We build ground-mounted solar parks and assemble our own site robots. Our installation robots wait for modules because wheeled loaders bog down between the rows, so we need a driverless tracked carrier with forks to bring them packs.

1. Volume: 60 machines a year.
2. Load: 1500 kg, centred 500 mm ahead of the fork face. Our spare forks have ISO 2328 class 2 hooks. Pallet openings are centred 440 or 660 mm apart.
3. Lift: top of the blades from 60 mm or less above ground to at least 1.4 m, with a full raise in 15 s.
4. Travelling empty, it must fit in 2.7 m length, 1.85 m width and 2.0 m height, and weigh no more than 2500 kg, for our trailers.
5. Driving: 7 km/h on firm level ground, and turning on the spot. Short banks of 45 degrees empty, and 20 degrees laden.
6. Stability: on level ground with the forks low, it must stand with 1.25 times the rated load.
7. Endurance: an eight-hour shift away from the mains, averaging about 3 kW, with any replenishing done in ten minutes.
8. Electrical system: 48 V, which our site crews may service.
9. Safety: no failed supply line or loss of power may drop the load or let the machine roll away. It needs a stop on the machine and one by radio.
10. Surroundings: outdoors all year, in rain, mud and dust. Crews must be able to set the track tension on site with hand tools.
11. Cost: aim for 60,000 dollars a machine in parts and labour, and no more than 15,000 dollars of dedicated tooling for the whole programme.

## Design

**What the load does to a short machine**

The forks must reach under a pack, so the load stands far ahead of the tracks. With the mast upright, its centre is 998 mm ahead of the idler axles. The tipping moment is 1500 × 9.81 × 0.998 = 14.7 kN m. Requirement 6 raises that to 18.4 kN m.

The slopes set the drives. At the 2500 kg limit, a 45 degree bank asks 2500 × 9.81 × sin 45° = 17.3 kN. A laden machine of 4000 kg on 20 degrees asks 13.4 kN.

**Where the forks go when it travels**

A mast that stays upright would be low enough, but its blades would reach 1490 mm ahead of the pivot. The machine would be about 3.76 m long, against 2.7 m allowed. I therefore fold the mast to the rear about a low pivot at the front. The blades then point up, and the machine is 2442 mm long and 1737 mm high.

A single-stage mast would be simpler. For 1.4 m it needs about 1350 mm of travel plus 445 mm over the carriage rollers, so rails of 1.8 m. Folded, these would reach some 530 mm into the equipment bay. Two nested stages keep the outer rails to 1216 mm, and the mast ends ahead of the bay. It lies in an 800 mm channel between two housings. The carriage bars are 1010 mm wide and rest ahead of the housings.

**Keeping the tail down**

Five steel plates, 320 × 1020 × 40 mm, lie in the tail. They weigh about 512 kg and add 512 × 9.81 × 1.835 = 9.2 kN m about the idlers. I estimate 22 kN m of restoring moment in all, 1.5 times the tipping moment. Without the plates it would be about 12.8 kN m, and the rated load would tip the machine. Flat plates are flame cut and need no pattern, which a cast weight would.

**Lifting 1.5 m with 750 mm rams**

Two leaf chains run over pulleys on the inner mast, so the carriage moves twice as far as the rams. The rams must then push twice the load. With the carriage and inner mast that is about 33.4 kN. Two 45 mm bores give 3181 mm², so the pressure is 10.5 MPa; the lift section is relieved at 12.5 MPa. At 60 mm/s the rams take 11.5 L/min of the pump's 12, and a full raise lasts 12.5 s. Even taken as a plain 35 mm bar over its full 1665 mm, an extended ram buckles at 55 kN, against 20 kN at relief.

The rails are 120 × 45 × 12 mm channels of S355. The load acts 648 mm ahead of their centre line, which bends each rail with 4.8 kN m. On a section modulus of 67,400 mm³ that is 71 MPa.

**Holding the mast upright**

Two 90/45 mm cylinders tilt the mast through 100 degrees, to 10 degrees forward of upright. Upright, the load tries to pull the rods out. Its moment about the pivot is 13.5 kN m on a lever of 197 mm, so 69 kN on two rod chambers of 4771 mm² each. That is 7.2 MPa, before the mast's own weight.

Counterbalance valves sit on each barrel, with a steel tube to the rod port, so no hose lies between the load and its valve. Each lift ram has a solenoid poppet valve that stays shut without current.

The tilt rams stand outboard of the rails and would twist these open sections. A 20 mm plate from one bracket to the other takes that moment. With the mast blocked, rams that push at the pump's 20 MPa, or 127 kN each, would make it yield. A relief valve on the base side of the tilt section therefore opens at 15 MPa, which leaves 95 kN.

**Two tracks, two drives**

A separate drive on each track gives turning on the spot. Each is a 5 kW, 48 V motor on a 48:1 hub reducer, with a 15-tooth sprocket of 172 mm pitch radius. It gives 1060 N m rated and 2400 N m peak.

- The 45 degree bank needs 17.3 × 0.172 / 2 = 1490 N m a side.
- The laden 20 degree slope needs 1150 N m a side.
- Turning laden on the spot needs about 1240 N m, with a friction of 0.7 and even ground pressure.

All three exceed the rating and stay below the peak, so they are short-time duties. The reducer is rated at 3000 N m. Top speed is 740 deg/s at the sprocket, or 8.0 km/h.

Spring-applied brakes hold 46 × 48 = 2208 N m a side without current, against 1490 on the 45 degree bank.

**Mud, stones and track tension**

Rollers run on sealed ball bearings and idlers on greased taper rollers, all behind lip seals. The idler is pressed forward by a caged spring, 28 kN as fitted, which yields 20 mm when a stone enters the track. A spanner on one nut turns the tension rod in its anchor plate and moves the whole cage, so the preload stays the same. The wheels go into open-ended seats, and slotted shims take up what the welding leaves. The welded frame therefore needs no machining to width.

**Eight hours without a socket**

Batteries alone would need 24 kWh, or five 4.8 kWh packs, and couldn't be recharged in ten minutes. I use two packs for the peaks and a 5 kW gasoline generator for the average. Refuelling meets the time, as the tank takes 13.4 L at most. The packs lie over the tracks, and the generator, pump and controls stand on a deck in the rear bay.

**Sixty a year without dies**

Castings and pressed panels would use up the tooling money. The frame is sawn tube and laser-cut plate: S355 for the tubes, lugs and track frames, S235 for the tub, walls and fenders. The drive registers and pivot seats are bored after welding; lugs are bored first and welded on mandrels. Body panels are 2 mm steel, cut or punched, and most are folded. The doors are 1.5 mm aluminium, so that friction hinges can hold them open. Forks, tracks, reducers, motors, cylinders, chains and all electronics but the vehicle board are bought.

**Hoses and cables past the pivot**

The rams' hoses leave the valve bank downward and pass through rubber-lined ports in the tub's front plate. The lift hoses and the mast's loom run along a floor pan and loop at the pivot, where they bend least. The loom ends in a junction box on the mast. Motor leads drop through the deck to the drives.

**Building and reaching it**

The chassis is welded and painted first. Wheels and tensioners are built on the bench and fitted, then the drives, and the tracks are levered on. Counterweights, deck and units follow. The nested mast is hoisted in and pinned, the body comes down, and forks and side plates go on last. Two top-hinged side doors give on to the batteries and a third on to the bay; a hatch in the floor gives on to the motors and brakes.

**Check against the brief**

1. Volume: every process suits 60 a year; the hours are to be worked out with the cost.
2. Load: forks are rated 1250 kg each, and the carriage is class 2. Notches 110 mm apart give 440 and 660 mm. Spacing met; strength to be tested.
3. Lift: 48 to 1548 mm in 12.5 s, against 60 to 1400 mm in 15 s. Met.
4. Size: 2442 × 1645 × 1737 mm over blades, latches and bolt heads, within 2700 × 1850 × 2000. Met. Mass: specified at 2000 kg; my item-by-item sum is nearer 2275 kg. The 225 kg left must also carry the changes below, so the 2500 kg isn't shown until they are summed and it is weighed.
5. Speed: 8.0 km/h with the mast folded, met; laden with the forks low, it is held to 0.5 m/s, a miss until a backrest lets it travel folded. Turning and slopes: torque suffices for short spells; grip and stability are to be tested. With the 0.7 of friction taken for turning it slips beyond 35 degrees, so the 45 degree bank isn't met without lugs that bite deeper; the buyer must name its ground. Empty, the mast must stand upright beyond 35 degrees. The laden 20 degrees holds only with the mast leaned back; with it upright the limit is 10. So that slope isn't met until the carriage has its backrest.
6. Stability: estimated at 1.5, to be tested.
7. Endurance: not shown; the generator's consumption at 3 kW must be set against its tank, then tested.
8. 48 V: met; its supply rails are 48 V, 24 V and 5 V.
9. Safety: not met until a buffered supply eases the stop in a power loss. Valves and brakes hold without current; burst-hose and power-loss tests are due. Each side wall has a stop button, as one on the left alone is out of reach from the right; both are in series with the radio's receiver. The receiver is bought as a set with its hand transmitter, which has a stop button too.
10. Weather: not met while rain falls into the bay; to be tested under its roof. Track tension by spanner: the nut can be reached with the side plate off, but the frame's 80 mm window leaves a short swing, so this is to be tested; under 30 degrees, the window must grow. The packs mustn't be charged below 0 °C, and heaters for them aren't in the model yet.
11. Cost: not costed. Cut and folded plate, flame-cut weights and bought units serve it.

These weak spots stay open:

- Laden and upright, the centre of gravity is only about 0.2 m behind the idlers, so the track's front presses hardest on soft ground. Some 3 × 0.2 = 0.6 m of track then carries it, with a peak of 2 × 37 / (0.5 × 0.6) = 247 kPa. If the buyer's soil can't bear that, it needs wider tracks.
- With the forks raised, about 0.17 g of braking starts to tip it. Controlled stops are held to 1.2 m/s² and raised travel to 0.3 m/s. On the 2 degrees of slope allowed, such a stop asks 0.16 g, so the ramp must be eased while the forks are raised. A total power loss closes the brakes harder still. A buffered supply must carry controllers and brakes through the same ramp; its size has to be worked out.
- There is no load backrest, and a laden mast can't fold flatter than 25 degrees. Leaned back, a pack could topple over the carriage, which needs a backrest to suit the tallest pack and the 800 mm channel.
- The bay is open above, to rain and to hands near the hot silencer. It needs a hinged roof without openings, as rain would run into louvres that lie flat; the cooling through bulkhead and walls is to be tested.
- It steers by satellite and inertial unit and has no sensor for people or obstacles, so its working area must be closed. People may still walk in, so safety scanners must watch the sides, which swing out in a turn, and both ends beyond the 2.2² / (2 × 1.2) = 2.0 m in which it brakes; they add to the cost, and while a pack held low hides the front, the machine may only back.

The buffer, backrest, roof and scanners aren't in the model that follows, nor is the eased ramp. Next:

1. Size the buffer and the scanners' fields, then draw all four in.
2. Redo the sums for mass and tipping, and cost the machine and its tooling.
3. Test laden stops and the engine's cooling. Release waits for all four, and for all that the check above leaves open.

design.py (build123d, millimetres) builds the pieces and their assembly, and ends with product, the parts list, where each made piece names the folder of its shop programs. Its other words: bodies: what moves as one, the first standing still; joins: how the copies of a body hold; joints: a tree, each at 0 in the pose drawn; stops: copies that meet at the end of a range; loops: pins that close a linkage; couples: gears, screws, belts and cables; rolls: how it runs on the floor; springs: their two ends; cables: drawn only; order: each copy with the way it comes from, and how far; show: about six seconds of the product at work; along: threaded on before the wire is fixed; carries: the load of its use; yearly: how many are made in a year; spec: the ratings, loads, sizes and flows of such a product; drives: what moves each axis; tools: tool points with their payload. Part 1 of 5:

FILE: design.py
"""Tracked carrier for packs of solar modules, with a folding two-stage forklift mast."""

import math
from functools import cache

from build123d import *


# x runs to the rear from the noses of the housings, y to the right, z up from the floor.
SIDES = {"left": -1, "right": 1}

# ---- Tracks: rubber, 250 x 72 x 55 links
TRACK_Y, TRACK_W, TRACK_PITCH = 685, 250, 72
IDLER_X, SPROCKET_X, AXLE_Z = -400, 1040, 215
TRACK_X, TRACK_SPAN = (IDLER_X + SPROCKET_X) / 2, SPROCKET_X - IDLER_X
WHEEL_R, BELT_T, LUG_H, HORN_H, HORN_Y = 162, 25, 28, 20, 29
LUG_LINE = [(-14, 46), (8, 72), (10, 90), (0, 112)]  # along the belt, from its middle
TEETH, TOOTH_H, WHEEL_T = 15, 22, 25  # sprocket at the rear
PITCH_R = TEETH * TRACK_PITCH / math.tau

# ---- Track frames, rollers and tensioners
BEAM_W, BEAM_H, BEAM_X, TUBE_WALL = 160, 60, (200, 850), 5
PLATE_T, PLATE_NOSE, PLATE_HALF, PLATE_WAIST = 10, -490, 135, 90
FRAME_Y = TRACK_Y - BEAM_W / 2 - PLATE_T  # inboard face of the track frame
ROOF_X, ROOF_Z, ROOF_T = IDLER_X - 40, 70, 6
ROLLER_D, ROLLER_WAIST, ROLLER_L, TREAD_GAP, WAIST_L, ROLLER_BORE = 110, 63, 154, 84, 76, 44
ROLLER_DROP, ROLLER_X = WHEEL_R - ROLLER_D / 2, (-120, 110, 340, 565, 735)  # off the track's pitch, so that no two meet a link together
ROLLERS = [(x, AXLE_Z - ROLLER_DROP) for x in ROLLER_X] + [(TRACK_X, AXLE_Z + ROLLER_DROP)]
ROLLER_BEARING, IDLER_BEARING, PULLEY_BEARING = (30, 72, 19), (35, 72, 18.25), (30, 62, 16)  # 6306-2RS, taper roller 30207, 6206-2RS
CONE_W, CUP_W = 17, 15  # the 30207's two rings, within its overall width
SETTING_RING = (44, 4)  # faced to suit the measured hub and bearings, for 0.05 to 0.15 of end float
ROLLER_SEAL, IDLER_SEAL, SEAL_ROOM = (42, 72, 8), (50, 72, 8), 11  # DIN 3760 AS, outside each bearing
SEAL_LEAD, SEAL_LEAD_ANGLE = 1.8, 30  # DIN 3760 lead-in, a side; it ends short of the lips
SEAL_LEAD_L = SEAL_LEAD / math.tan(math.radians(SEAL_LEAD_ANGLE))
AXLE_SHIM_T = 2  # each wheel goes into its welded fork with so much room a side; the shims that fill it are picked from 0.5 to 3
AXLE_SHIM_HOLE, ROLLER_TAB, IDLER_TAB, SEAT_FLARE = 8, 40, 62, 3
IDLER_HUB_D, IDLER_HUB_L, YOKE_W = 100, 130, 138
ROLLER_THREAD, IDLER_THREAD, AXLE_PLAY, AXLE_SHORT, CAP_D = 24, 27, 0.4, 2, 48
BLOCK_L, BLOCK_T, RECOIL, TAKE_UP, SLACKEN = 60, 12, 20, 30, 35
YOKE_X, YOKE_H, YOKE_BASE_T = IDLER_X + 217, 90, 20
SPRING_D, SPRING_WIRE, SPRING_L, SPRING_FREE, SPRING_COILS = 125, 25, 240, 279, 5.5  # 28 kN as fitted, twice the track's peak pull; 43 kN at full recoil, which is 700 MPa of the 790 that a hot-coiled, preset spring bears (EN 13906-1)
SPRING_X, SEAT_D, SEAT_BORE, SEAT_T, ANCHOR_H, ANCHOR_T, TENSION_ROD_L = YOKE_X + YOKE_BASE_T, 118, 21, 10, 70, 20, 450
SPRING_NUT_X, ANCHOR_PLATE_X, ROD_X = SPRING_X + SPRING_L + 2 * SEAT_T, BEAM_X[0] - ANCHOR_T, YOKE_X - 27
SPANNER_WINDOW, WINDOW_H = (SPRING_NUT_X - TAKE_UP - 12, ANCHOR_PLATE_X - 2), 80  # from, to: the tension nut stays in it from slack to fully taken up
CASTLE_HEX, CASTLE_H, CASTLE_D, CASTLE_SLOT, CAGE_PIN_D = 16, 22, 28, 4.5, 4  # DIN 935 M20, spring pin ISO 8752
CAGE_PINS = [x + way * (CASTLE_HEX + CASTLE_H) / 2 - ROD_X for x, way in ((YOKE_X, -1), (SPRING_NUT_X, 1))]  # from the rod's front end
ROD_THREADS = (35, 155)  # front, rear

# ---- Final drives
SPIGOT_D, DRIVE_T, DRIVE_R, DRIVE_PCD, DRIVE_BOLTS = 190, 15, 145, 226, 8
HUB_D, HUB_PCD, HUB_BOLTS, RATIO = 190, 222, 9, 48
MOTOR_D, MOTOR_L, MOTOR_PCD, MOTOR_SHAFT = 150, 230, 168, 28
BRAKE_D, BRAKE_L, BRAKE_PCD, BRAKE_DISC_D, ENCODER_PCD = 150, 55, 132, 114, 70  # brake frame size 12
SPIGOT_L, COLLAR_D, COLLAR_WALL, PLUG_D, DRAIN_D = 25, 280, 10, 22, 10

# ---- Track side plates
COVER_Y, COVER_T, COVER_R = TRACK_Y + TRACK_W / 2 + 4, 3, 157  # 4 outside the belt's edge instead of flush, so that the belt can flex past
COVER_BOLTS = [(i * 475, k * 120) for i in (-1, 1) for k in (-1, 1)]
CHEVRON, CHEVRON_PITCH = [(282, 2), (190, 64), (145, 62), (228, 4), (155, -62)], 226
STANDOFF_L, STANDOFF_THREAD = COVER_Y - TRACK_Y - BEAM_W / 2 - PLATE_T, 16

# ---- Chassis
HALF_W, DECK_Z, TAIL_X, BAY_X = 750, 510, 1770, 650
FENDER_T, FENDER_Y, FENDER_BEND_X, FENDER_DROP, SKIRT_H = 4, 524, -500, 122, 30
ARCH_X, ARCH_R = 1060, 280
TUB_Z, TUB_T, TUB_CUT, MUD_X = 130, 5, 170, 1345
WALL_T, WALL_NOSE, DECK_T = 6, -330, 8
CROSS_X, CROSS_W, CROSS_H, CROSS_WALL = (-280, 427, 642), 100, 80, 6
PIVOT_X, PIVOT_Z, PIVOT_Y = -478, 250, 300
RAIL_W, RAIL_H, RAIL_NOSE = 40, 100, 50
RAIL_Z, FLOOR_X = PIVOT_Z - RAIL_H / 2, CROSS_X[2] + CROSS_W / 2
PAN_NOSE, PAN_T, PAN_LIP, PAN_DRAINS = -395, 3, 80, [(40, -120), (40, 120)]
HOSE_D, LOOM_D, HOSE_Y, LOOM_Y, CLIP_X, CLIP_T, CLIP_EAR = 16, 8, 215, -180, (-365, 200), 2.5, 22
CLIPS = [(x, y, way) for y, way in ((-HOSE_Y, -1), (HOSE_Y, 1), (LOOM_Y, 1)) for x in CLIP_X]  # place, and the side of the ear
BOSS_D, BOSS_L, BUSH_D, PIVOT_PIN_D, RAM_PIN_D, PIN_PLAY = 75, 50, 58, 50, 35, 0.05
PIN_HEAD, PIN_TAIL, GREASE_THREAD = 13, 2, 8
GREASE_HOLE = -33  # from the face of a pin's outer lug
LUG_PLAY = 0.2  # the lugs are bored loose and welded on a mandrel, which holds them in line within this
BUFFER_H, REST_T, STUD_L = 25, 25, 20
BEARER_X, BEARER_W, BEARER_T, BEARER_BOLTS = (715, 1205, 1715), 50, 8, (-500, -245, 245, 500)
WEIGHT_X, WEIGHT, WEIGHT_COUNT = 1435, (320, 1020, 40), 5
WEIGHT_BOLTS = [(i * 80, k * 380) for i in (-1, 1) for k in (-1, 1)]
HOSE_PORTS = [(-440, 430), (440, 430), (-120, 280)]  # y, z in the front plate
DECK_PORTS, PORT_D = [(1010, -20), (1010, -230)], 100
HATCH, HATCH_LAP, HATCH_BOLTS, HATCH_BAR = (300, 860), 42, (350, 290, 2, 4), (30, 910, 12)  # under the track motors
TOW_EYE, TOW_HOLE, TOW_AT = 130, 32, (TAIL_X - TUB_CUT + 20, TUB_Z + 20)

# ---- Body
SKIN_T, SKIN_R, RIM_Z, RIM_W, RIM_LIP, FOOT_W, BODY_GAP = 2, 2, 1085, 30, 15, 32, 4
CHANNEL_Y, NOSE_Z, SLOPE_X, TAIL_CUT = 400, 685, 395, 80
BODY_BOLTS = [(x, s * (HALF_W - 20)) for s in (-1, 1) for x in (120, 560, 1080, 1400, 1700)]
BULKHEAD_BOLTS, REAR_BOLTS = ([(x, y) for y in (-340, 0, 340)] for x in (BAY_X + 20, TAIL_X - 20))
LOUVRE_L, LOUVRE_W, LOUVRE_H = 70, 12, 7
WALL_LOUVRES = (1385, 819, 101, 27, 5, 15)  # middle, pitches, counts
HEX_AF, HEX_GRID = 25, (0, 791, 40, 39, 16, 12)
DOOR_T, DOOR_DEPTH, DOOR_LAP, DOOR_Z = 1.5, 12, 18, 550
SIDE_DOOR = dict(x=653, w=784, h=362, hinges=(-252, 252), latches=(-237, 237), louvres=(0, -174, 99, 26, 7, 11))
REAR_DOOR = dict(x=0, w=1400, h=410, hinges=(-500, 0, 500), latches=(-400, 400), louvres=(0, -192, 102, 26, 8, 13))
HINGE_W, HINGE_AXIS, HINGE_SCREW_X, HINGE_UP, HINGE_DOWN, LEAF_T = 55, (2, 17), 16, 17, -16, 4
LATCH_Z, LATCH_SCREWS, LATCH_AXIS, CATCH_UP = 531, (-5, 9), (-8, 18), 37
STOP_AT, STOP_HOLE, STOP_TRAVEL = (1124, 991), 22.3, 4  # IEC 60947-5-1 panel hole
ISOLATOR_AT, ISOLATOR_HOLE, ISOLATOR_SCREWS = (1096, 793), 52, (62, 62)  # in the right wall, behind the door
ISOLATOR_FLANGE, ISOLATOR_D, ISOLATOR_H, KNOB_D, KNOB_H = (80, 80, 10), 76, 50, 48, 32
LABEL_AT, LABEL, LABEL_RIVETS, RIVET_D, RIVET_HOLE = (970, 1047), (100, 60, 1), (90, 50), 3, 3.3
LID_HOLE_X, DOOR_FRAME_W = 990, 20

# ---- Mast, in its own frame: origin on the pivot, X toward the head, Z toward the forks
LEAN, TILT_RANGE = 1.5, 100
MAST = Pos(PIVOT_X, 0, PIVOT_Z) * Rot(0, -LEAN, 0)
CHANNEL_H, CHANNEL_W, CHANNEL_T, FOOT_X = 120, 45, 12, -136
OUTER_Y, OUTER_Z, OUTER_HEAD = 347, 268, 1080
INNER_Y, INNER_Z, INNER_HEAD = 298, 272, 1118
OUTER_BACK, INNER_BACK = OUTER_Z - CHANNEL_H / 2, INNER_Z - CHANNEL_H / 2
TIE_T, LUG_T, LUG_R, FOOT_TIE_W, WEB_H = 20, 12, 45, 100, 48
PIVOT_GAP, EYE_GAP, PIVOT_WEB_Z = 57, 42, (72, 142)
PIVOT_SHIM = (50.2, 62, 3)  # picked from 1 to 6 to take up the two weldments' tolerance
KEEPER_T, KEEPER_W, KEEPER_BOLT_X, KEEPER_BITE = 6, 20, 23, 5
RAM_Y, RAM_PIN, RAM_BASE = 405, (222, 172), (400, 330)  # base of the tilt cylinders
RAM_BORE, RAM_ROD, RAM_D = 90, 45, 105
EAR_L, EAR_Z, GUSSET_H, GUSSET_PITCH = 90, 217, 95, 55
EAR_W = RAM_Y + EYE_GAP / 2 + LUG_T - OUTER_Y
STROKE, LIFT_Y, LIFT_Z, LIFT_D, LIFT_BORE, LIFT_ROD, LIFT_L = 750, 300, 165, 55, 45, 35, 900
DROP = 45  # the mast folds with its rams so far out; closed, they set the forks on the ground
RISE = STROKE - DROP
SEAT_X, TIE_X, TIE_Z, RAM_TIE_Z, HEAD_X, HEAD_Z = 110, 810, 100, 88, 1090, 125
BUFFER_X = PIVOT_X + TIE_X + TIE_T / 2
CHAIN_Y, CHAIN_R, PULLEY_AT, PULLEY_D, PULLEY_W, PULLEY_GAP = 200, 47, (1000, 192), 80, 36, 4
BRACKET_Y = CHAIN_Y + PULLEY_W / 2 + PULLEY_GAP
CHAIN_GUARD = (62, 0)  # a bolt across the pulley keeps the slack chain between the flanges
PULLEY_FLANGE, PULLEY_HEAD, PULLEY_FLATS, PULLEY_RELIEF = 6, 6, 32, (16.4, 5)
PULLEY_SHANK, PULLEY_THREAD = PULLEY_W + PULLEY_GAP + TIE_T - PULLEY_RELIEF[1], 34
GUIDE_D, GUIDE_BORE, GUIDE_W, STUB_D, STUB_SHOULDER, STUB_THREAD, PAD_T = 95.4, 35, 22, 25, 5, 15, 8.7
STUB_SPIGOT = 4  # it only locates the stub, and leaves the rest of the hole to the plug weld
SHIM_T = 1  # picked from 0.5 to 1.5 to leave each pad 0.3 of play
GUIDE_AT = STUB_SHOULDER + SHIM_T
MAST_ROLLERS, CARRIAGE_ROLLERS = (-65, 330), (-55, 295)
END_STOP_W, END_STOP_L, END_STOP_BOLTS = 25, 80, [(0, -25), (0, 25)]
ANCHOR_X, ANCHOR_RISE, ANCHOR_STUD = 145, 36, 90  # a chain's two anchors take up 42 and let out 14
TOP_STOP_X = CARRIAGE_ROLLERS[1] + RISE + (GUIDE_D + END_STOP_W) / 2
LOW_STOPS = [(ANCHOR_X - DROP - END_STOP_W / 2, s * 100) for s in (-1, 1)]
INNER_BAR = (60, 80, 10)  # place, width, thickness
SENSOR_X, SWITCH_Y, TILT_SENSOR_Y, SENSOR_SCREW, WIRE_Z = 25, 100, -100, 32, 155
RAM_TIE_X = RAM_PIN[0] - TIE_T / 2
LOCK, LOCK_Z, LOCK_SCREWS, LOCK_D, LOCK_STROKE = (60, 110, 65), 152, (84, 70), 20, 35
LOCK_AXIS = RAM_TIE_X - ANCHOR_X - TIE_T - 2 - LOCK_D / 2  # from the ram tie: the bolt stands 2 above the carriage's anchor bar
JUNCTION, JUNCTION_AT, JUNCTION_SCREWS = (90, 80, 45), (-125, 140), [(-53, 0), (53, 0)]

# ---- Carriage and forks: ISO 2328 class 2
BAR_L, BAR_W, BAR_T, BAR_SPAN, LIP_T, LIP_H, LIP_CHAMFER = 1010, 70, 40, 407, 16, 13, 2
LIP_ANGLE, LIP_R, HOOK_PLAY = 20, 1.5, 0.8  # the back flank of each lip and hook
LIP_SLOPE = math.tan(math.radians(LIP_ANGLE))
LIP_ROOT = LIP_T + LIP_H * LIP_SLOPE
BAR_FOOT, FACE_Z = -95, 380
BAR_HEAD = BAR_FOOT + BAR_SPAN
NOTCHES, NOTCH_PITCH, NOTCH_W, GATE_W = 9, 110, 16, 104
CHEEK_Y, CHEEK_Z, CHEEK_HEAD = 249, 228, CARRIAGE_ROLLERS[1] + 42
FORK_Y, FORK_W, FORK_T, FORK_HEEL, FORK_TOP = 3 * NOTCH_PITCH, 100, 40, -152, 379
BLADE_L, TAPER_L, TIP_T, LOAD_CENTRE = 1070, 730, 8, 500
FORK_STOPS = [s * y for s in (-1, 1) for y in (NOTCH_PITCH - FORK_W / 2 - 8, 4 * NOTCH_PITCH + FORK_W / 2 + 8)]
FORK_STOP_THREAD, FORK_STOP_BACK = 19, 30  # the stops stand behind the lip's root
PLUNGER_Z, PLUNGER_D, PLUNGER_LIFT, PLUNGER_BUSH = FACE_Z - LIP_T / 2, 14, 12, (18, 25)
HEEL_R, HOOK_L = (45, 12), 26  # outside, inside

# ---- Units in the bay: middle, size of the case, pitch of the four screws
UNITS = {
    "controller": ([(830, -330), (830, -130), (830, 70)], (190, 150, 70), (214, 120)),
    "contactor": ([(790, 230)], (70, 70, 70), (94, 44)),
    "fuse": ([(790, 350)], (50, 110, 70), (74, 84)),
    "branch": ([(880, 330), (1000, 472)], (30, 90, 30), (54, 64)),
    "converter": ([(990, 330)], (100, 160, 50), (124, 130)),
    "valve": ([(1060, -410)], (120, 180, 90), (144, 140)),
    "pump": ([(1465, -380)], (430, 200, 230), (454, 160)),
    "box": ([(1400, -100)], (320, 240, 100), (344, 200)),
}
UNIT_FOOT, VALVE_WINDOW = 5, (96, 130)
BATTERY_AT, BATTERY, BATTERY_BOLTS = (640, 614), (680, 180, 250), (712, 120)
GENERATOR_AT, GENERATOR_MOUNTS, MOUNT_H = (1310, 320), (380, 300), 30
EXHAUST_AT, PIPE_D, PIPE_WALL, PIPE_R, PIPE_REACH, ELBOW_DROP = (230, -40, 280), 35, 1.5, 55, 125, 105  # outlet on the generator
FLANGE_T, GASKET_T, FLANGE_BOLTS, LOCK_WASHER = 6, 2, [(-36, 0), (36, 0)], (8.7, 13.5, 2.5)
PIPE_AT = (GENERATOR_AT[0] + EXHAUST_AT[0] + GASKET_T + PIPE_REACH, GENERATOR_AT[1] + EXHAUST_AT[1])
BELLOWS_L, BELLOWS_CUFF, PIPE_END_Z = 150, 15, 175
BELLOWS_Z = DECK_Z + MOUNT_H + EXHAUST_AT[2] - ELBOW_DROP + BELLOWS_CUFF - BELLOWS_L
TANK, TANK_AT, CAP_AT = (300, 330, 135), (-60, 15, 295), (-20, -15)
BOX_WALL, BOX_FLOOR, LID_GLAND, COAX_D = 4, 8, (60, 45), 3
COAX_AT = [(s * COAX_D / 2, s * COAX_D / 2) for s in (-1, 1)]  # the antenna's two leads, about the middle of their gland
ANTENNA_AT, ANTENNA_D, ANTENNA_H, ANTENNA_STUD = (1757, -650, 1053), 60, 18, 12  # behind the rear rim, which hides no more than 12 degrees of its sky
LEAD_BEND, LEAD_HOLE = Vector(ANTENNA_AT) - Vector(0, 0, 20), 16
LEAD_AT = LEAD_BEND - Vector(1, 0, 1) * (LEAD_BEND.X + LEAD_BEND.Z - TAIL_X - RIM_Z + TAIL_CUT) / 2  # where its leads pass the rear wall's chamfer
GLANDS = dict(zip(("valve", "left brake", "right brake", "supply", "stop", "mast", "drives", "generator"), [(y, z) for z in (56, 83) for y in (-60, -20, 20, 60)]))
BOARD, BOARD_AT, BOARD_SCREWS, BOARD_Z = (110, 190, 1.6), (-55, 0), (100, 90, 2, 3), 18
MODULES = {"relay": ((85, -60), (110, 25, 85)), "computer": ((85, 10), (110, 80, 55)), "radio": ((85, 80), (110, 45, 55))}
HEADER_H = 10  # Micro-Fit 3.0, upright
HEADERS = {**{name: (-36 if z < 70 else -18, y) for name, (y, z) in GLANDS.items() if name != "stop"}, **{name: (42, min(y, 70)) for name, ((_, y), _) in MODULES.items()}}

# ---- Metric fasteners: pitch, hexagon, head height, nut height, clearance hole
METRIC = {3: (0.5, 5.5, 2, 2.4, 3.4), 4: (0.7, 7, 2.8, 3.2, 4.5), 5: (0.8, 8, 3.5, 4.7, 5.5), 6: (1, 10, 4, 5.2, 6.6), 8: (1.25, 13, 5.3, 6.8, 9),
          10: (1.5, 16, 6.4, 8.4, 11), 12: (1.75, 18, 7.5, 10.8, 13.5), 16: (2, 24, 10, 14.8, 17.5), 20: (2.5, 30, 12.5, 18, 22)}
LEAD_IN = 0.8
WELD_NUT_HOLE, WELD_NUT_PILOT, WELD_NUT_H = 10.5, 0.8, 5.7  # DIN 929 M8
CLEAR = {d: row[4] for d, row in METRIC.items()}
ON = (Align.CENTER, Align.CENTER, Align.MIN)
UNDER = (Align.CENTER, Align.CENTER, Align.MAX)


# ======== Sketch helpers

def ring(diameter, count, start=0):
    """Points on a bolt circle."""
    return [(diameter / 2 * math.cos(a), diameter / 2 * math.sin(a)) for a in (math.radians(start + 360 * k / count) for k in range(count))]


def grid(x, y, pitch_x, pitch_y, columns=2, rows=2):
    """Points of a grid about its middle."""
    return [(x + (i - (columns - 1) / 2) * pitch_x, y + (k - (rows - 1) / 2) * pitch_y) for k in range(rows) for i in range(columns)]


def holes(points, diameter):
    """Round holes in the sketch that is being drawn."""
    with Locations(*points):
        Circle(diameter / 2, mode=Mode.SUBTRACT)


def rod(diameter, z0, z1, at=((0, 0),), mode=Mode.ADD):
    """Upright cylinders from z0 to z1, in the part that is being built."""
    with Locations(*[(x, y, z0) for x, y in at]):
        Cylinder(diameter / 2, z1 - z0, align=ON, mode=mode)


def bore(diameter, z0, z1, at=((0, 0),)):
    rod(diameter, z0, z1, at, Mode.SUBTRACT)


def lead_in(diameter, z):
    """Chamfers the mouth of the bore on the axis, in the part that is being built."""
    with Locations((0, 0, z)):
        Cone(diameter / 2, diameter / 2 + LEAD_IN, LEAD_IN, align=UNDER, mode=Mode.SUBTRACT)


def block(x0, x1, y0, y1, z0, z1, mode=Mode.ADD):
    """A box between its faces, in the part that is being built."""
    with Locations(((x0 + x1) / 2, (y0 + y1) / 2, (z0 + z1) / 2)):
        Box(abs(x1 - x0), abs(y1 - y0), abs(z1 - z0), mode=mode)


def outline(*corners, cut=False):
    """A polygon; a third number rounds that corner, or with cut chamfers it."""
    with BuildSketch() as sketch:
        Polygon(*[c[:2] for c in corners], align=None)
        for x, y, size in (c for c in corners if len(c) == 3):
            (chamfer if cut else fillet)(sketch.vertices().sort_by_distance((x, y, 0))[0], size)
    return sketch.sketch


def turned(*corners):
    """Half section of a turned piece from (diameter, z, chamfer), ready to revolve about Z."""
    return Plane.XZ * outline(*[(c[0] / 2, *c[1:]) for c in corners], cut=True)


def strip(points, t, r):
    """Section of bent sheet: one face runs through the points, the metal lies to their left, r is the inside radius."""
    path = [Vector(p) for p in points]
    normals = [Vector(a.Y - b.Y, b.X - a.X).normalized() for a, b in zip(path, path[1:])]
    face, back = [points[0]], [tuple(path[0] + normals[0] * t)[:2]]
    for p, a, b in zip(path[1:], normals, normals[1:]):
        left = a.cross(b).Z > 0
        face.append((p.X, p.Y, r + t * left))
        back.append((*tuple(p + (a + b) * (t / (1 + a.dot(b))))[:2], r + t * (not left)))
    return outline(*face, points[-1], tuple(path[-1] + normals[-1] * t)[:2], *back[::-1])


def drill_depth(d, thread):
    """Depth of the core hole under a blind thread."""
    return thread + math.ceil(3 * METRIC[d][0])


@cache
def tapped_hole(d, thread):
    """A blind tapped hole down from z = 0, with its core hole and the drill's point."""
    core, depth = round(d - METRIC[d][0] - 0.01, 1), drill_depth(d, thread)
    with BuildPart() as p:
        revolve(turned((0, 0), (d, 0), (d, -thread), (core, -thread), (core, -depth), (0, -depth - 0.18 * core)), Axis.Z)
    return p.part


@cache
def louvre():
    """The hood of a louvre on z = 0, open toward -y."""
    l, w, h = LOUVRE_L / 2, LOUVRE_W / 2, LOUVRE_H
    with BuildPart() as p:
        extrude(Plane.XZ * outline((-l, 0), (l, 0), (l - h, h), (h - l, h)), w, both=True)
        extrude(Plane.YZ * outline((-w, 0), (w, 0), (-w, h)), l, both=True, mode=Mode.INTERSECT)
    return p.part


def louvred(panel, field, face_z, t):
    """The panel with a field of louvres formed out of its face."""
    hood = louvre()
    with BuildPart() as p:
        add(panel)
        with Locations(*[(x, y, face_z) for x, y in grid(*field)]):
            add(hood)
        with Locations(*[(x, y, face_z - t) for x, y in grid(*field)]):
            add(hood, mode=Mode.SUBTRACT)
    return p.part


def box_tube(w, h, wall):
    """Section of a cold-formed rectangular tube."""
    with BuildSketch() as sketch:
        RectangleRounded(w, h, 1.5 * wall)
        RectangleRounded(w - 2 * wall, h - 2 * wall, 0.5 * wall, mode=Mode.SUBTRACT)
    return sketch.sketch


def keeper_bolts(pin_d, x=0, z=0):
    """The two bolts of the keeper plate under a pin."""
    return [(x + s * KEEPER_BOLT_X, z - pin_d / 2 + KEEPER_BITE - KEEPER_W / 2) for s in (-1, 1)]


def exhaust_bolts():
    """The two bolts of the tail pipe's flange in the deck."""
    return [(PIPE_AT[0], PIPE_AT[1] + y) for y, _ in FLANGE_BOLTS]


def unit_screws(name):
    places, _, pitch = UNITS[name]
    return [p for x, y in places for p in grid(x, y, *pitch)]


# ======== Chassis

def make_track_beam():
    with BuildPart() as p:
        extrude(Plane.YZ * box_tube(BEAM_W, BEAM_H, TUBE_WALL), BEAM_X[1] - BEAM_X[0])
    return p.part


def make_track_plate():
    """Side of the track frame, about the axle height, with the idler's slot, a window for the tensioner's spanners and a seat for each roller's axle."""
    slot, lug = ROLLER_BEARING[0] + AXLE_PLAY, PLATE_HALF - PLATE_WAIST
    dips = [(TRACK_X + s * near, TRACK_X + s * far) for s, near, far in ((1, 440, 50), (-1, 50, 440))]
    top = [c for a, b in dips for c in ((a, PLATE_HALF, 10), (a - lug, PLATE_WAIST, 20), (b + lug, PLATE_WAIST, 20), (b, PLATE_HALF, 10))]
    with BuildPart() as p:
        with BuildSketch():
            add(outline((PLATE_NOSE, -45, 20), (PLATE_NOSE + 90, -PLATE_HALF, 20), (BEAM_X[1], -PLATE_HALF, 10),
                        (BEAM_X[1], PLATE_HALF, 10), *top, (PLATE_NOSE + 90, PLATE_HALF, 20), (PLATE_NOSE, 45, 20)))
            with Locations((IDLER_X + (SLACKEN - TAKE_UP) / 2, 0)):
                RectangleRounded(BLOCK_L + SLACKEN + TAKE_UP, BLOCK_L + 0.8, 3, mode=Mode.SUBTRACT)
            with Locations((PLATE_NOSE, 0)):
                Rectangle(2 * (IDLER_X - PLATE_NOSE), IDLER_BEARING[0] + 3, mode=Mode.SUBTRACT)  # the idler's axle comes in from the front
            with Locations((sum(SPANNER_WINDOW) / 2, 0)):
                RectangleRounded(SPANNER_WINDOW[1] - SPANNER_WINDOW[0], WINDOW_H, 12, mode=Mode.SUBTRACT)
            with Locations(*[(x, math.copysign(ROLLER_DROP + AXLE_PLAY / 2 + 30, z - AXLE_Z)) for x, z in ROLLERS]):
                SlotCenterToCenter(60, slot, rotation=90, mode=Mode.SUBTRACT)
            with Locations(*[(x, math.copysign(PLATE_HALF, z - AXLE_Z)) for x, z in ROLLERS]):
                RegularPolygon(slot / 2 + SEAT_FLARE, 4, mode=Mode.SUBTRACT)
        extrude(amount=PLATE_T)
    return p.part


def make_frame_roof():
    """Joins the track plates above the spring, and forks round the idler to take its side load."""
    crotch = IDLER_X + SLACKEN + math.sqrt(WHEEL_R ** 2 - ROOF_Z ** 2) + 10
    half, slot = BEAM_W / 2, WHEEL_T / 2 + 8
    with BuildPart() as p:
        extrude(outline((ROOF_X, -half), (BEAM_X[0], -half), (BEAM_X[0], half), (ROOF_X, half), (ROOF_X, slot + 25, 5), (IDLER_X + 40, slot, 20),
                        (round(crotch), slot, 10), (round(crotch), -slot, 10), (IDLER_X + 40, -slot, 20), (ROOF_X, -slot - 25, 5)), ROOF_T)
    return p.part


def make_anchor_plate():
    """Closes the track beam and holds the tension rod."""
    with BuildPart() as p:
        with BuildSketch():
            RectangleRounded(BEAM_W, ANCHOR_H, 3)
            holes([(0, 0)], 20)
        extrude(amount=ANCHOR_T)
    return p.part


def make_drive_plate():
    """Laps the track frame and takes the reducer's spigot."""
    nose = BEAM_X[1] - 60 - SPROCKET_X
    with BuildPart() as p:
        with BuildSketch():
            Circle(DRIVE_R)
            add(outline((nose, -120, 10), (0, -120), (0, 120), (nose, 120, 10)))
            holes([(0, 0)], SPIGOT_D)
            holes(ring(DRIVE_PCD, DRIVE_BOLTS, 22.5), CLEAR[12])
        extrude(amount=DRIVE_T)
        lead_in(SPIGOT_D, DRIVE_T)
    return p.part


COLLAR_L = FRAME_Y - DRIVE_T - FENDER_Y - WALL_T


def make_drive_collar():
    """Braces the drive plate against the chassis wall, and keeps the track's mud off the motor."""
    with BuildPart() as p:
        rod(COLLAR_D, 0, COLLAR_L)
        bore(COLLAR_D - 2 * COLLAR_WALL, 0, COLLAR_L)
    return p.part


LOW_BOLTS = [(x, y) for x, y in ring(DRIVE_PCD, DRIVE_BOLTS, 22.5) if y < TUB_Z - AXLE_Z]


def make_collar_cover():
    """Shuts the collar below the tub's floor, and drains it at its lowest point; the two low drive bolts are reached through its plugs."""
    with BuildPart() as p:
        with BuildSketch():
            Circle(COLLAR_D / 2)
            with Locations((0, TUB_Z - AXLE_Z)):
                Rectangle(COLLAR_D, COLLAR_D, align=(Align.CENTER, Align.MIN), mode=Mode.SUBTRACT)
            holes(LOW_BOLTS, PLUG_D)
            holes([(0, COLLAR_WALL + (DRAIN_D - COLLAR_D) / 2)], DRAIN_D)
        extrude(amount=WALL_T)
    return p.part


def make_tow_eye():
    """For towing, lashing and lifting, under the tail in line with a chassis wall; slings go round the front cross member"""
    with BuildPart() as p:
        with BuildSketch():
            add(outline((0, 0), (TOW_EYE, 0, 38), (TOW_EYE, TOW_EYE)))
            holes([(TOW_EYE - 38, 38)], TOW_HOLE)
        extrude(amount=TIE_T)
    return p.part


def make_standoff():
    with BuildPart() as p:
        revolve(turned((0, 0), (20, 0), (20, STANDOFF_L, 0.5), (0, STANDOFF_L)), Axis.Z)
        with Locations((0, 0, STANDOFF_L)):
            add(tapped_hole(8, STANDOFF_THREAD), mode=Mode.SUBTRACT)
    return p.part


def make_cross_member():
    with BuildPart() as p:
        extrude(Plane.YZ * box_tube(CROSS_W, CROSS_H, CROSS_WALL), FRAME_Y, both=True)
    return p.part


def make_chassis_rail():
    """Tube from the mast pivot to the bay, about the pivot."""
    with BuildPart() as p:
        extrude(Plane.YZ.offset(-RAIL_NOSE) * box_tube(RAIL_W, RAIL_H, TUBE_WALL), RAIL_NOSE + BAY_X - PIVOT_X)
        Cylinder(BOSS_D / 2 + 0.1, RAIL_W, rotation=(90, 0, 0), mode=Mode.SUBTRACT)
    return p.part


def make_rail_gusset():
    """Under the rail's overhang, against the front cross member"""
    with BuildPart() as p:
        extrude(outline((0, 0), (-80, 0), (-80, -8), (-8, 10 - CROSS_H), (0, 10 - CROSS_H)), TIE_T)
    return p.part


def make_rest_block():
    """Carries a rubber buffer on the chassis rail"""
    with BuildPart() as p:
        with BuildSketch():
            RectangleRounded(60, RAIL_W, 5)
            holes([(0, 0)], 8)
        extrude(amount=REST_T)
    return p.part


def make_floor_pan():
    """Lies between the chassis rails and keeps stones off the hoses."""
    top = RAIL_Z + PAN_T
    with BuildPart() as p:
        extrude(Plane.XZ * strip([(BAY_X, top), (PAN_NOSE, top), (PAN_NOSE, top - PAN_LIP)], PAN_T, PAN_T), PIVOT_Y - RAIL_W / 2 - 1, both=True)
        bore(55, RAIL_Z, top, PAN_DRAINS)
        bore(CLEAR[6], RAIL_Z, top, [(x, y + way * CLIP_EAR) for x, y, way in CLIPS])
    return p.part


def make_pivot_boss():
    with BuildPart() as p:
        revolve(turned((BUSH_D, 0, 0.5), (BOSS_D, 0, 1), (BOSS_D, BOSS_L, 1), (BUSH_D, BOSS_L, 0.5)), Axis.Z)
    return p.part


def make_pivot_bush():
    """Pressed into the boss, which closes its bore by 0.08 and leaves 0.1 of play on the pin."""
    outside, inside = BUSH_D + 0.1, PIVOT_PIN_D + 0.13
    with BuildPart() as p:
        revolve(turned((inside, 0, 0.5), (outside, 0, 1), (outside, BOSS_L, 1), (inside, BOSS_L, 0.5)), Axis.Z)
    return p.part


def make_ram_lug():
    """Bridges the two rear cross members and takes the base of a tilt cylinder; about the pin."""
    foot, front, back = RAIL_Z - RAM_BASE[1], CROSS_X[1] - CROSS_W / 2 + 10 - RAM_BASE[0], BAY_X - RAM_BASE[0]
    with BuildPart() as p:
        with BuildSketch():
            add(outline((front, foot), (back, foot), (back, foot + 50), (30, LUG_R, LUG_R), (-LUG_R, LUG_R, LUG_R - 5), (-LUG_R, -LUG_R, 20)))
            holes([(0, 0)], RAM_PIN_D + LUG_PLAY)
            holes(keeper_bolts(RAM_PIN_D), 8)
        extrude(amount=LUG_T)
        lead_in(RAM_PIN_D + LUG_PLAY, LUG_T)
    return p.part


def make_chassis_wall():
    """Stands on the cross members and carries fender and tub; the motor passes through it."""
    top, floor, tail, knee = DECK_Z - FENDER_T, TUB_Z + TUB_T, TAIL_X - TUB_T, TUB_T * math.tan(math.pi / 8)
    with BuildPart() as p:
        with BuildSketch():
            add(outline((WALL_NOSE, RAIL_Z), (FLOOR_X, RAIL_Z), (FLOOR_X, floor), (TAIL_X - TUB_CUT - knee, floor, 6),
                        (tail, TUB_Z + TUB_CUT + knee, 6), (tail, top), (WALL_NOSE, top)))
            holes([(SPROCKET_X, AXLE_Z)], COLLAR_D - 2 * COLLAR_WALL)
        extrude(amount=WALL_T)
    return p.part


def make_front_plate():
    """Closes the tub toward the mast; hoses and the sensor loom pass through it."""
    with BuildPart() as p:
        with BuildSketch():
            add(outline((-FENDER_Y, RAIL_Z), (FENDER_Y, RAIL_Z), (FENDER_Y, DECK_Z - DECK_T), (-FENDER_Y, DECK_Z - DECK_T)))
            holes(HOSE_PORTS, PORT_D)
        extrude(amount=WALL_T)
    return p.part


def make_tub():
    """Floor, undercut and tail in one bent plate, narrow between the tracks."""
    wide, narrow = HALF_W - FENDER_T, FENDER_Y + WALL_T
    with BuildPart() as p:
        extrude(Plane.XZ * strip([(FLOOR_X, TUB_Z), (TAIL_X - TUB_CUT, TUB_Z), (TAIL_X, TUB_Z + TUB_CUT), (TAIL_X, DECK_Z - FENDER_T)], TUB_T, 6), wide, both=True)
        for s in SIDES.values():
            block(FLOOR_X, MUD_X, s * narrow, s * wide, TUB_Z, TUB_Z + TUB_T, Mode.SUBTRACT)
        bore(CLEAR[20], TUB_Z, TUB_Z + TUB_T, [(WEIGHT_X + x, y) for x, y in WEIGHT_BOLTS] + [(FLOOR_X + 100, 0)])
        bore(CLEAR[8], TUB_Z, TUB_Z + TUB_T, grid(SPROCKET_X, 0, *HATCH_BOLTS))
        with BuildSketch(Plane.XY.offset(TUB_Z)):
            with Locations((SPROCKET_X, 0)):
                RectangleRounded(*HATCH, 30)
        extrude(amount=TUB_T, mode=Mode.SUBTRACT)
        with Locations(Pos(*PIPE_AT, TUB_Z + PIPE_AT[0] - TAIL_X + TUB_CUT) * Rot(0, -45, 0)):
            Cylinder(40, 4 * TUB_T, mode=Mode.SUBTRACT)  # for the tail pipe
    return p.part


def make_hatch():
    """Gives on to the motors' plugs, brakes, encoders and bolts, and the valve bank's hoses"""
    with BuildPart() as p:
        with BuildSketch():
            RectangleRounded(HATCH[0] + 2 * HATCH_LAP, HATCH[1] + 2 * HATCH_LAP, 20)
            holes(grid(0, 0, *HATCH_BOLTS), CLEAR[8])
        extrude(amount=FENDER_T)
    return p.part


def make_hatch_bar():
    """Stiffens one edge of the hatchway, and takes the hatch's bolts"""
    with BuildPart() as p:
        with BuildSketch():
            RectangleRounded(*HATCH_BAR[:2], 6)
            holes(grid(0, 0, 0, HATCH_BOLTS[1], 1, HATCH_BOLTS[3]), 8)
        extrude(amount=HATCH_BAR[2])
    return p.part


def make_mud_plate():
    """Closes the tub behind the track."""
    with BuildPart() as p:
        with BuildSketch():
            Rectangle(HALF_W - FENDER_T - FENDER_Y - WALL_T, DECK_Z - FENDER_T - TUB_Z - TUB_T, align=Align.MIN)
        extrude(amount=FENDER_T)
    return p.part


def make_skirt():
    """The fender's edge, which runs on round the track into the side of the tub."""
    top, eave, knee = DECK_Z - FENDER_T, DECK_Z - SKIRT_H, math.tan(math.pi / 8)
    tip = Vector(FENDER_BEND_X - FENDER_DROP, DECK_Z - FENDER_DROP)
    under, low = (tuple(tip + Vector(1, -1).normalized() * d)[:2] for d in (FENDER_T, SKIRT_H))
    with BuildPart() as p:
        with BuildSketch():
            add(outline(under, low, (FENDER_BEND_X + SKIRT_H * knee, eave, 10), (ARCH_X + ARCH_R, eave, ARCH_R), (ARCH_X + ARCH_R, TUB_Z),
                        (TAIL_X - TUB_CUT, TUB_Z, 11), (TAIL_X, TUB_Z + TUB_CUT, 11), (TAIL_X, top), (FENDER_BEND_X + FENDER_T * knee, top, 5)))
        extrude(amount=FENDER_T)
    return p.part


FENDER_NUTS = [(x, y) for x, y in BODY_BOLTS if y > 0] + grid(*BATTERY_AT, *BATTERY_BOLTS)


def make_right_fender():
    with BuildPart() as p:
        extrude(Plane.XZ.offset(-HALF_W) * strip([(TAIL_X, DECK_Z), (FENDER_BEND_X, DECK_Z), (FENDER_BEND_X - FENDER_DROP, DECK_Z - FENDER_DROP)], FENDER_T, 5), HALF_W - FENDER_Y)
        bore(WELD_NUT_HOLE, DECK_Z - FENDER_T, DECK_Z, FENDER_NUTS)
    return p.part


def make_left_fender():
    right = make_right_fender()
    with BuildPart() as p:
        mirror(right, Plane.XZ)
    return p.part


def make_deck_bearer():
    """Angle across the tub, with the deck's threads in one leg."""
    with BuildPart() as p:
        extrude(Plane.YZ * outline((0, 0), (BEARER_W, 0), (BEARER_W, BEARER_T), (BEARER_T, BEARER_T), (BEARER_T, BEARER_W), (0, BEARER_W)), FENDER_Y, both=True)
        bore(8, 0, BEARER_T, [(y, BEARER_W / 2) for y in BEARER_BOLTS])
    return p.part


def make_deck():
    """Floor of the bay, tapped for the units that stand on it."""
    with BuildPart() as p:
        with BuildSketch():
            with Locations(((BAY_X + TAIL_X - TUB_T - 1) / 2, 0)):
                RectangleRounded(TAIL_X - TUB_T - 1 - BAY_X, 2 * FENDER_Y - 2, 5)
            holes([(x, y) for x in BEARER_X for y in BEARER_BOLTS], CLEAR[8])
            holes(DECK_PORTS, PORT_D)
            with Locations(*UNITS["valve"][0]):
                RectangleRounded(*VALVE_WINDOW, 12, mode=Mode.SUBTRACT)
            holes(BULKHEAD_BOLTS + REAR_BOLTS + grid(*GENERATOR_AT, *GENERATOR_MOUNTS) + exhaust_bolts(), 8)
            holes([PIPE_AT], PIPE_D + 10)
            holes([point for name in UNITS for point in unit_screws(name)], 6)
        extrude(amount=DECK_T)
    return p.part


def make_tail_pipe():
    """Bolted to the deck by its flange, it takes the exhaust from the bellows out under the tail"""
    with BuildPart() as p:
        rod(PIPE_D, 0, BELLOWS_Z + BELLOWS_CUFF - PIPE_END_Z)
        bore(PIPE_D - 2 * PIPE_WALL, 0, BELLOWS_Z + BELLOWS_CUFF - PIPE_END_Z)
    return p.part


def make_exhaust_elbow():
    """From the silencer down to the bellows"""
    with BuildPart() as p:
        with BuildLine(Plane.XZ) as path:
            FilletPolyline((0, 0), (PIPE_REACH, 0), (PIPE_REACH, -ELBOW_DROP), radius=PIPE_R)
        with BuildSketch(Plane.YZ):
            Circle(PIPE_D / 2)
            Circle(PIPE_D / 2 - PIPE_WALL, mode=Mode.SUBTRACT)
        sweep(path=path.line)
    return p.part


def oval_flange(t):
    with BuildPart() as p:
        with BuildSketch():
            RectangleRounded(2 * FLANGE_BOLTS[1][0] + 24, 52, 20)
            holes([(0, 0)], PIPE_D + 0.3)
            holes(FLANGE_BOLTS, CLEAR[8])
        extrude(amount=t)
    return p.part


def make_pipe_flange():
    return oval_flange(FLANGE_T)


def make_counterweight():
    """Five of these balance the rated load 1.5 times about the idlers"""
    with BuildPart() as p:
        with BuildSketch():
            RectangleRounded(*WEIGHT[:2], 30)
            holes(WEIGHT_BOLTS, CLEAR[20])
        extrude(amount=WEIGHT[2])
    return p.part


# ======== Running gear, behind the side plates

def make_sprocket():
    """15 teeth for the 72 mm track; the bore takes the reducer's hub."""
    root, tip = WHEEL_R - 5, WHEEL_R + TOOTH_H
    tooth = outline((root, -19), (tip, -8, 5), (tip, 8, 5), (root, 19))
    with BuildPart() as p:
        with BuildSketch():
            Circle(WHEEL_R)
            with PolarLocations(0, TEETH):
                add(tooth)
            holes([(0, 0)], HUB_D)
            holes(ring(HUB_PCD, HUB_BOLTS), CLEAR[12])
        extrude(amount=WHEEL_T)
        lead_in(HUB_D, WHEEL_T)
    return p.part


def make_idler_disc():
    with BuildPart() as p:
        with BuildSketch():
            Circle(WHEEL_R)
            holes([(0, 0)], IDLER_HUB_D + 0.4)
        extrude(amount=WHEEL_T)
    return p.part


def bearing_bore(length, bearing, recess=0, middle=None, stock=0):
    """Corners of a bore with a seat (N7: the outer ring turns) at each end, from +z to -z; the bearings lie so far recessed, and stock is left on the seats."""
    _, outside, width = bearing
    seat, floor = outside - 0.02 - stock, length / 2 - recess - width
    half = [(seat, length / 2, 0.5 + stock / 2), (seat, floor), (outside - 7, floor)] + ([(outside - 7, floor - 1), (middle, floor - 1)] if middle else [])
    return half + [(c[0], -c[1], *c[2:]) for c in half[::-1]]


def make_idler_hub(stock=0):
    """Packed with grease between its seals."""
    with BuildPart() as p:
        revolve(turned((IDLER_HUB_D, -IDLER_HUB_L / 2, 1), (IDLER_HUB_D, IDLER_HUB_L / 2, 1), *bearing_bore(IDLER_HUB_L, IDLER_BEARING, SEAL_ROOM, stock=stock)), Axis.Z)
    return p.part


def make_roller():
    """Its two treads run on the unbroken lands of the belt, outside the horns that guide it; their flanks slope as the horns do, which leaves 8 of steel behind each bearing."""
    half = [(ROLLER_D, ROLLER_L / 2, 2), (ROLLER_D, TREAD_GAP / 2), (ROLLER_WAIST, WAIST_L / 2)]
    with BuildPart() as p:
        revolve(turned(*[(c[0], -c[1], *c[2:]) for c in half], *half[::-1], *bearing_bore(ROLLER_L, ROLLER_BEARING, SEAL_ROOM, ROLLER_BORE)), Axis.Z)
    return p.part


ROLLER_AXLE_L, IDLER_AXLE_L = BEAM_W + 2 * (PLATE_T - AXLE_SHORT), YOKE_W + 2 * (PLATE_T + BLOCK_T - AXLE_SHORT)
ROLLER_SPAN, IDLER_SPAN = ROLLER_L - 2 * SEAL_ROOM, IDLER_HUB_L - 2 * SEAL_ROOM  # over the bearings
IDLER_SHOULDER = IDLER_SPAN / 2 - CONE_W - SETTING_RING[1]

def axle(length, shoulder, bearing, bolt, thread):
    """A fixed axle with a seat (k5) and a shoulder for each bearing, and a tapped hole in each end."""
    seat = bearing[0] + 0.01
    half = [(0, length / 2), (seat, length / 2, 1), (seat, shoulder), (bearing[0] + 7, shoulder)]
    with BuildPart() as p:
        revolve(turned(*half, *[(c[0], -c[1], *c[2:]) for c in half[::-1]]), Axis.Z)
        with Locations(Pos(0, 0, length / 2), Pos(0, 0, -length / 2) * Rot(180, 0, 0)):
            add(tapped_hole(bolt, thread), mode=Mode.SUBTRACT)
    return p.part


def make_roller_axle():
    """Its ends bear in the seats of the track plates; the bolts only clamp."""
    return axle(ROLLER_AXLE_L, ROLLER_SPAN / 2 - ROLLER_BEARING[2], ROLLER_BEARING, 12, ROLLER_THREAD)


def make_idler_axle():
    """Its ends bear in the yoke's legs and the slide blocks; its bolts clamp each cone against a setting ring and a shoulder, not through the rollers."""
    return axle(IDLER_AXLE_L, IDLER_SHOULDER, IDLER_BEARING, 16, IDLER_THREAD)


def make_setting_ring():
    """Between the axle's shoulder and a cone; the chamfers of its bore clear the shoulder's radius."""
    inside, (outside, width) = IDLER_BEARING[0] + 0.2, SETTING_RING
    with BuildPart() as p:
        revolve(turned((inside, 0, 0.5), (outside, 0), (outside, width), (inside, width, 0.5)), Axis.Z)
    return p.part


def make_axle_cap():
    with BuildPart() as p:
        rod(CAP_D, 0, PLATE_T)
        bore(CLEAR[12], 0, PLATE_T)
    return p.part


def seal_sleeve(bearing, seal, length, stock):
    """Bears on the inner race only. The seal's lips run on it, and its end at z = 0 leads them on; stock is left outside for grinding."""
    inside, outside = bearing[0] + 0.2, seal[0] + stock
    with BuildPart() as p:
        revolve(turned((inside, 0, 0.5), (outside - 2 * SEAL_LEAD, 0), (outside, SEAL_LEAD_L), (outside, length, 0.3 + stock / 2), (inside, length, 0.3)), Axis.Z)
    return p.part


def make_roller_spacer(stock=0):
    return seal_sleeve(ROLLER_BEARING, ROLLER_SEAL, (BEAM_W - ROLLER_SPAN) / 2 - AXLE_SHIM_T, stock)


def make_idler_spacer(stock=0):
    return seal_sleeve(IDLER_BEARING, IDLER_SEAL, (YOKE_W - IDLER_SPAN) / 2 - AXLE_SHIM_T, stock)


def axle_shim(bearing, seal, tab):
    """Slid in astride the axle once the wheel is in its fork, and drawn out by the hole in its tab, which points to +x."""
    half, legs = seal[0] / 2 + 3, seal[0] / 2
    with BuildPart() as p:
        with BuildSketch():
            add(outline((-legs, -half, 3), (tab, -half, 12), (tab, half, 12), (-legs, half, 3)))
            with Locations((-legs, 0)):
                SlotCenterToCenter(2 * legs, bearing[0] + AXLE_PLAY, mode=Mode.SUBTRACT)
            holes([(tab - AXLE_SHIM_HOLE, 0)], AXLE_SHIM_HOLE)
        extrude(amount=AXLE_SHIM_T)
    return p.part


def make_track_shim():
    return axle_shim(ROLLER_BEARING, ROLLER_SEAL, ROLLER_TAB)


def make_yoke_shim():
    return axle_shim(IDLER_BEARING, IDLER_SEAL, IDLER_TAB)


def make_yoke_leg():
    """About the idler's axle, which it pushes by the root of its slot."""
    nose, slot = -40, IDLER_BEARING[0] + AXLE_PLAY
    with BuildPart() as p:
        with BuildSketch():
            add(outline((nose, -YOKE_H / 2, 10), (SPRING_X - IDLER_X, -YOKE_H / 2), (SPRING_X - IDLER_X, YOKE_H / 2), (nose, YOKE_H / 2, 10)))
            with Locations((nose, 0)):
                SlotCenterToCenter(-2 * nose, slot, mode=Mode.SUBTRACT)
                RegularPolygon(slot / 2 + SEAT_FLARE, 4, mode=Mode.SUBTRACT)
        extrude(amount=PLATE_T)
    return p.part


def make_yoke_base():
    with BuildPart() as p:
        with BuildSketch():
            Rectangle(YOKE_W, YOKE_H)
            holes([(0, 0)], CLEAR[20])
        extrude(amount=YOKE_BASE_T)
    return p.part


def make_slide_block():
    with BuildPart() as p:
        with BuildSketch():
            RectangleRounded(BLOCK_L, BLOCK_L, 4)
            holes([(0, 0)], IDLER_BEARING[0] + AXLE_PLAY)
        extrude(amount=BLOCK_T)
    return p.part


def make_slide_cap():
    """Laps the slot from outside, so that both track plates share the idler's side load."""
    with BuildPart() as p:
        with BuildSketch():
            RectangleRounded(BLOCK_L, YOKE_H, 8)
            holes([(0, 0)], CLEAR[16])
        extrude(amount=PLATE_T)
    return p.part


def make_tension_rod():
    """Threaded M20 at both ends, and cross drilled for the pins of the two nuts that cage the spring; z = 0 is its front end."""
    with BuildPart() as p:
        revolve(turned((0, 0), (20, 0, 1.5), (20, TENSION_ROD_L, 1.5), (0, TENSION_ROD_L)), Axis.Z)
        with Locations(*[(0, 0, z) for z in CAGE_PINS]):
            Cylinder(CAGE_PIN_D / 2, CASTLE_D, rotation=(90, 0, 0), mode=Mode.SUBTRACT)
    return p.part


def make_recoil_spring():
    with BuildPart() as p:
        rod(SPRING_D, 0, SPRING_L)
        bore(SPRING_D - 2 * SPRING_WIRE, 0, SPRING_L)
    return p.part


def make_spring_seat():
    """Its spigot centres the spring on the rod, and its sleeve meets the other seat's at full recoil."""
    spigot, end = SPRING_D - 2 * SPRING_WIRE - 1, SEAT_T + (SPRING_L - RECOIL) / 2
    with BuildPart() as p:
        revolve(turned((SEAT_BORE, 0), (SEAT_D, 0), (SEAT_D, SEAT_T, 0.5), (spigot, SEAT_T), (spigot, SEAT_T + 15, 2), (40, SEAT_T + 15), (40, end, 2), (SEAT_BORE, end)), Axis.Z)
    return p.part


def make_side_plate():
    """Covers the wheels: three chevrons toward each end and a cluster of holes in the middle, point-symmetric."""
    arrow = outline(*[(x, y, 1) for x, y in CHEVRON])
    with BuildPart() as p:
        with BuildSketch() as cuts:
            with Locations(*[(k * CHEVRON_PITCH, 0) for k in range(3)]):
                add(arrow)
            with Locations((18, 19)):
                Circle(13)
            for x, y, length, angle in ((-2, 49, 26, 90), (31, 39, 28, 60), (48, 2, 24, 75), (-34, 35, 22, 80), (-19, 18, 40, 55)):
                with Locations((x, y)):
                    SlotOverall(length, 10, rotation=angle)
        with BuildSketch() as plate:
            SlotCenterToCenter(TRACK_SPAN, 2 * COVER_R)
            with PolarLocations(0, 2):
                add(cuts.sketch, mode=Mode.SUBTRACT)
            holes(COVER_BOLTS, CLEAR[8])
        extrude(plate.sketch, COVER_T)
    return p.part


# ======== Body: the left wall and the doors lie with their outside up, the right wall with its outside down, y as they stand

def door_cutouts(door):
    """The opening and the hinge and latch holes, in the wall that is being drawn."""
    with Locations((door["x"], DOOR_Z + door["h"] / 2)):
        Rectangle(door["w"] - 2 * DOOR_LAP, door["h"] - 2 * DOOR_LAP, mode=Mode.SUBTRACT)
    holes([(door["x"] + x + s * HINGE_SCREW_X, DOOR_Z + door["h"] + HINGE_UP) for x in door["hinges"] for s in (-1, 1)], CLEAR[5])
    holes([(door["x"] + x, LATCH_Z + y) for x in door["latches"] for y in LATCH_SCREWS], CLEAR[4])


def side_wall(left):
    """A side wall before its louvres: the foot and the rim are folded inward. Each takes a stop button, the left one also the rating plate and the right one the isolator."""
    bend = SKIN_T + SKIN_R
    low, high, relief = DECK_Z + bend, RIM_Z - bend, 3
    rim = (BAY_X + relief, TAIL_X - TAIL_CUT - RIM_W - relief)
    with BuildPart() as p:
        with BuildSketch():
            add(outline((0, low), (TAIL_X, low), (TAIL_X, RIM_Z - TAIL_CUT), (TAIL_X - TAIL_CUT, RIM_Z), (rim[1] + relief, RIM_Z),
                        (rim[1] + relief, high - relief), (rim[1], high - relief), (rim[1], high), (rim[0], high), (rim[0], high - relief),
                        (BAY_X, high - relief), (BAY_X, RIM_Z), (SLOPE_X, RIM_Z), (0, NOSE_Z)))
            door_cutouts(SIDE_DOOR)
            holes([STOP_AT], STOP_HOLE)
            if left:
                holes(grid(*LABEL_AT, *LABEL_RIVETS), RIVET_HOLE)
            else:
                holes([ISOLATOR_AT], ISOLATOR_HOLE)
                holes(grid(*ISOLATOR_AT, *ISOLATOR_SCREWS), CLEAR[5])
        extrude(amount=-SKIN_T)
        extrude(Plane.YZ * strip([(low + 2, 0), (DECK_Z, 0), (DECK_Z, -FOOT_W)], SKIN_T, SKIN_R), TAIL_X - FOOT_W - 1, dir=(1, 0, 0))
        extrude(Plane.YZ.offset(rim[0]) * strip([(RIM_Z - RIM_LIP, -RIM_W), (RIM_Z, -RIM_W), (RIM_Z, 0), (high - 2, 0)], SKIN_T, SKIN_R), rim[1] - rim[0], dir=(1, 0, 0))
        with Locations(*[(x, DECK_Z, y - HALF_W) for x, y in BODY_BOLTS if y > 0]):
            Cylinder(CLEAR[8] / 2, 2 * SKIN_T, rotation=(90, 0, 0), mode=Mode.SUBTRACT)
        with Locations((LID_HOLE_X, RIM_Z, -RIM_W / 2)):
            Cylinder(CLEAR[6] / 2, 2 * SKIN_T, rotation=(90, 0, 0), mode=Mode.SUBTRACT)
    return p.part


def make_left_wall():
    return louvred(side_wall(True), WALL_LOUVRES, 0, SKIN_T)


def make_right_wall():
    wall = louvred(side_wall(False), WALL_LOUVRES, 0, SKIN_T)
    with BuildPart() as p:
        mirror(wall, Plane.XY)
    return p.part


def make_rear_wall():
    """Foot, door opening, chamfer and rim in one sheet."""
    section = [(RIM_Z - RIM_LIP, -TAIL_CUT - RIM_W), (RIM_Z, -TAIL_CUT - RIM_W), (RIM_Z, -TAIL_CUT), (RIM_Z - TAIL_CUT, 0), (DECK_Z, 0), (DECK_Z, -FOOT_W)]
    with BuildPart() as p:
        extrude(Plane.YZ * strip(section, SKIN_T, SKIN_R), HALF_W - SKIN_T, both=True)
        with BuildSketch() as wall:
            Rectangle(4 * HALF_W, 4 * RIM_Z)
            door_cutouts(REAR_DOOR)
        extrude(wall.sketch, 2 * TAIL_CUT, both=True, mode=Mode.INTERSECT)
        with Locations(*[(y, DECK_Z, x - TAIL_X) for x, y in REAR_BOLTS]):
            Cylinder(CLEAR[8] / 2, 2 * SKIN_T, rotation=(90, 0, 0), mode=Mode.SUBTRACT)
        with Locations((LEAD_AT.Y, LEAD_AT.Z, LEAD_AT.X - TAIL_X)):
            Cylinder(LEAD_HOLE / 2, 4 * SKIN_T, rotation=(-45, 0, 0), mode=Mode.SUBTRACT)
    return p.part


def make_door_frame():
    """Spot welded inside the rear wall, round the door's opening."""
    w, h = REAR_DOOR["w"] - 2 * DOOR_LAP, REAR_DOOR["h"] - 2 * DOOR_LAP
    with BuildPart() as p:
        with BuildSketch():
            RectangleRounded(w + 2 * DOOR_FRAME_W, h + 2 * DOOR_FRAME_W, 3)
            Rectangle(w, h, mode=Mode.SUBTRACT)
        extrude(amount=SKIN_T)
    return p.part


def make_antenna_shelf():
    """Spot welded to the rear wall's chamfer; about the antenna's foot"""
    root, half = TAIL_X + RIM_Z - TAIL_CUT - ANTENNA_AT[0] - ANTENNA_AT[2] + SKIN_T, ANTENNA_D / 2 + 2
    with BuildPart() as p:
        extrude(Plane.XZ * strip([(root - 18, 18 - SKIN_T), (root, -SKIN_T), (half, -SKIN_T)], SKIN_T, SKIN_R), half, both=True)
        bore(12.5, -SKIN_T, 0)
    return p.part


def make_wedge_top():
    """Nose, slope and top of a housing."""
    section = [(BAY_X, RIM_Z - RIM_LIP), (BAY_X, RIM_Z), (SLOPE_X, RIM_Z), (0, NOSE_Z), (0, DECK_Z + BODY_GAP)]
    with BuildPart() as p:
        extrude(Plane.XZ * strip(section, SKIN_T, SKIN_R), (HALF_W - CHANNEL_Y) / 2 - SKIN_T, both=True)
    return p.part


def make_wedge_wall():
    with BuildPart() as p:
        extrude(outline((0, DECK_Z + BODY_GAP), (BAY_X, DECK_Z + BODY_GAP), (BAY_X, RIM_Z), (SLOPE_X, RIM_Z, 4), (0, NOSE_Z, 4)), SKIN_T)
    return p.part


def make_bulkhead():
    """Lets cooling air into the bay through a grid of hexagons."""
    hexagon = extrude(RegularPolygon(HEX_AF / 2, 6, major_radius=False, rotation=30), 2 * SKIN_T, both=True)
    with BuildPart() as p:
        extrude(Plane.YZ * strip([(RIM_Z, -12), (RIM_Z, 0), (DECK_Z, 0), (DECK_Z, -FOOT_W)], SKIN_T, SKIN_R), CHANNEL_Y + SKIN_T, both=True)
        with Locations(*[(y, DECK_Z, BAY_X - x) for x, y in BULKHEAD_BOLTS]):
            Cylinder(CLEAR[8] / 2, 2 * SKIN_T, rotation=(90, 0, 0), mode=Mode.SUBTRACT)
        with Locations(*grid(*HEX_GRID)):
            add(hexagon, mode=Mode.SUBTRACT)
    return p.part
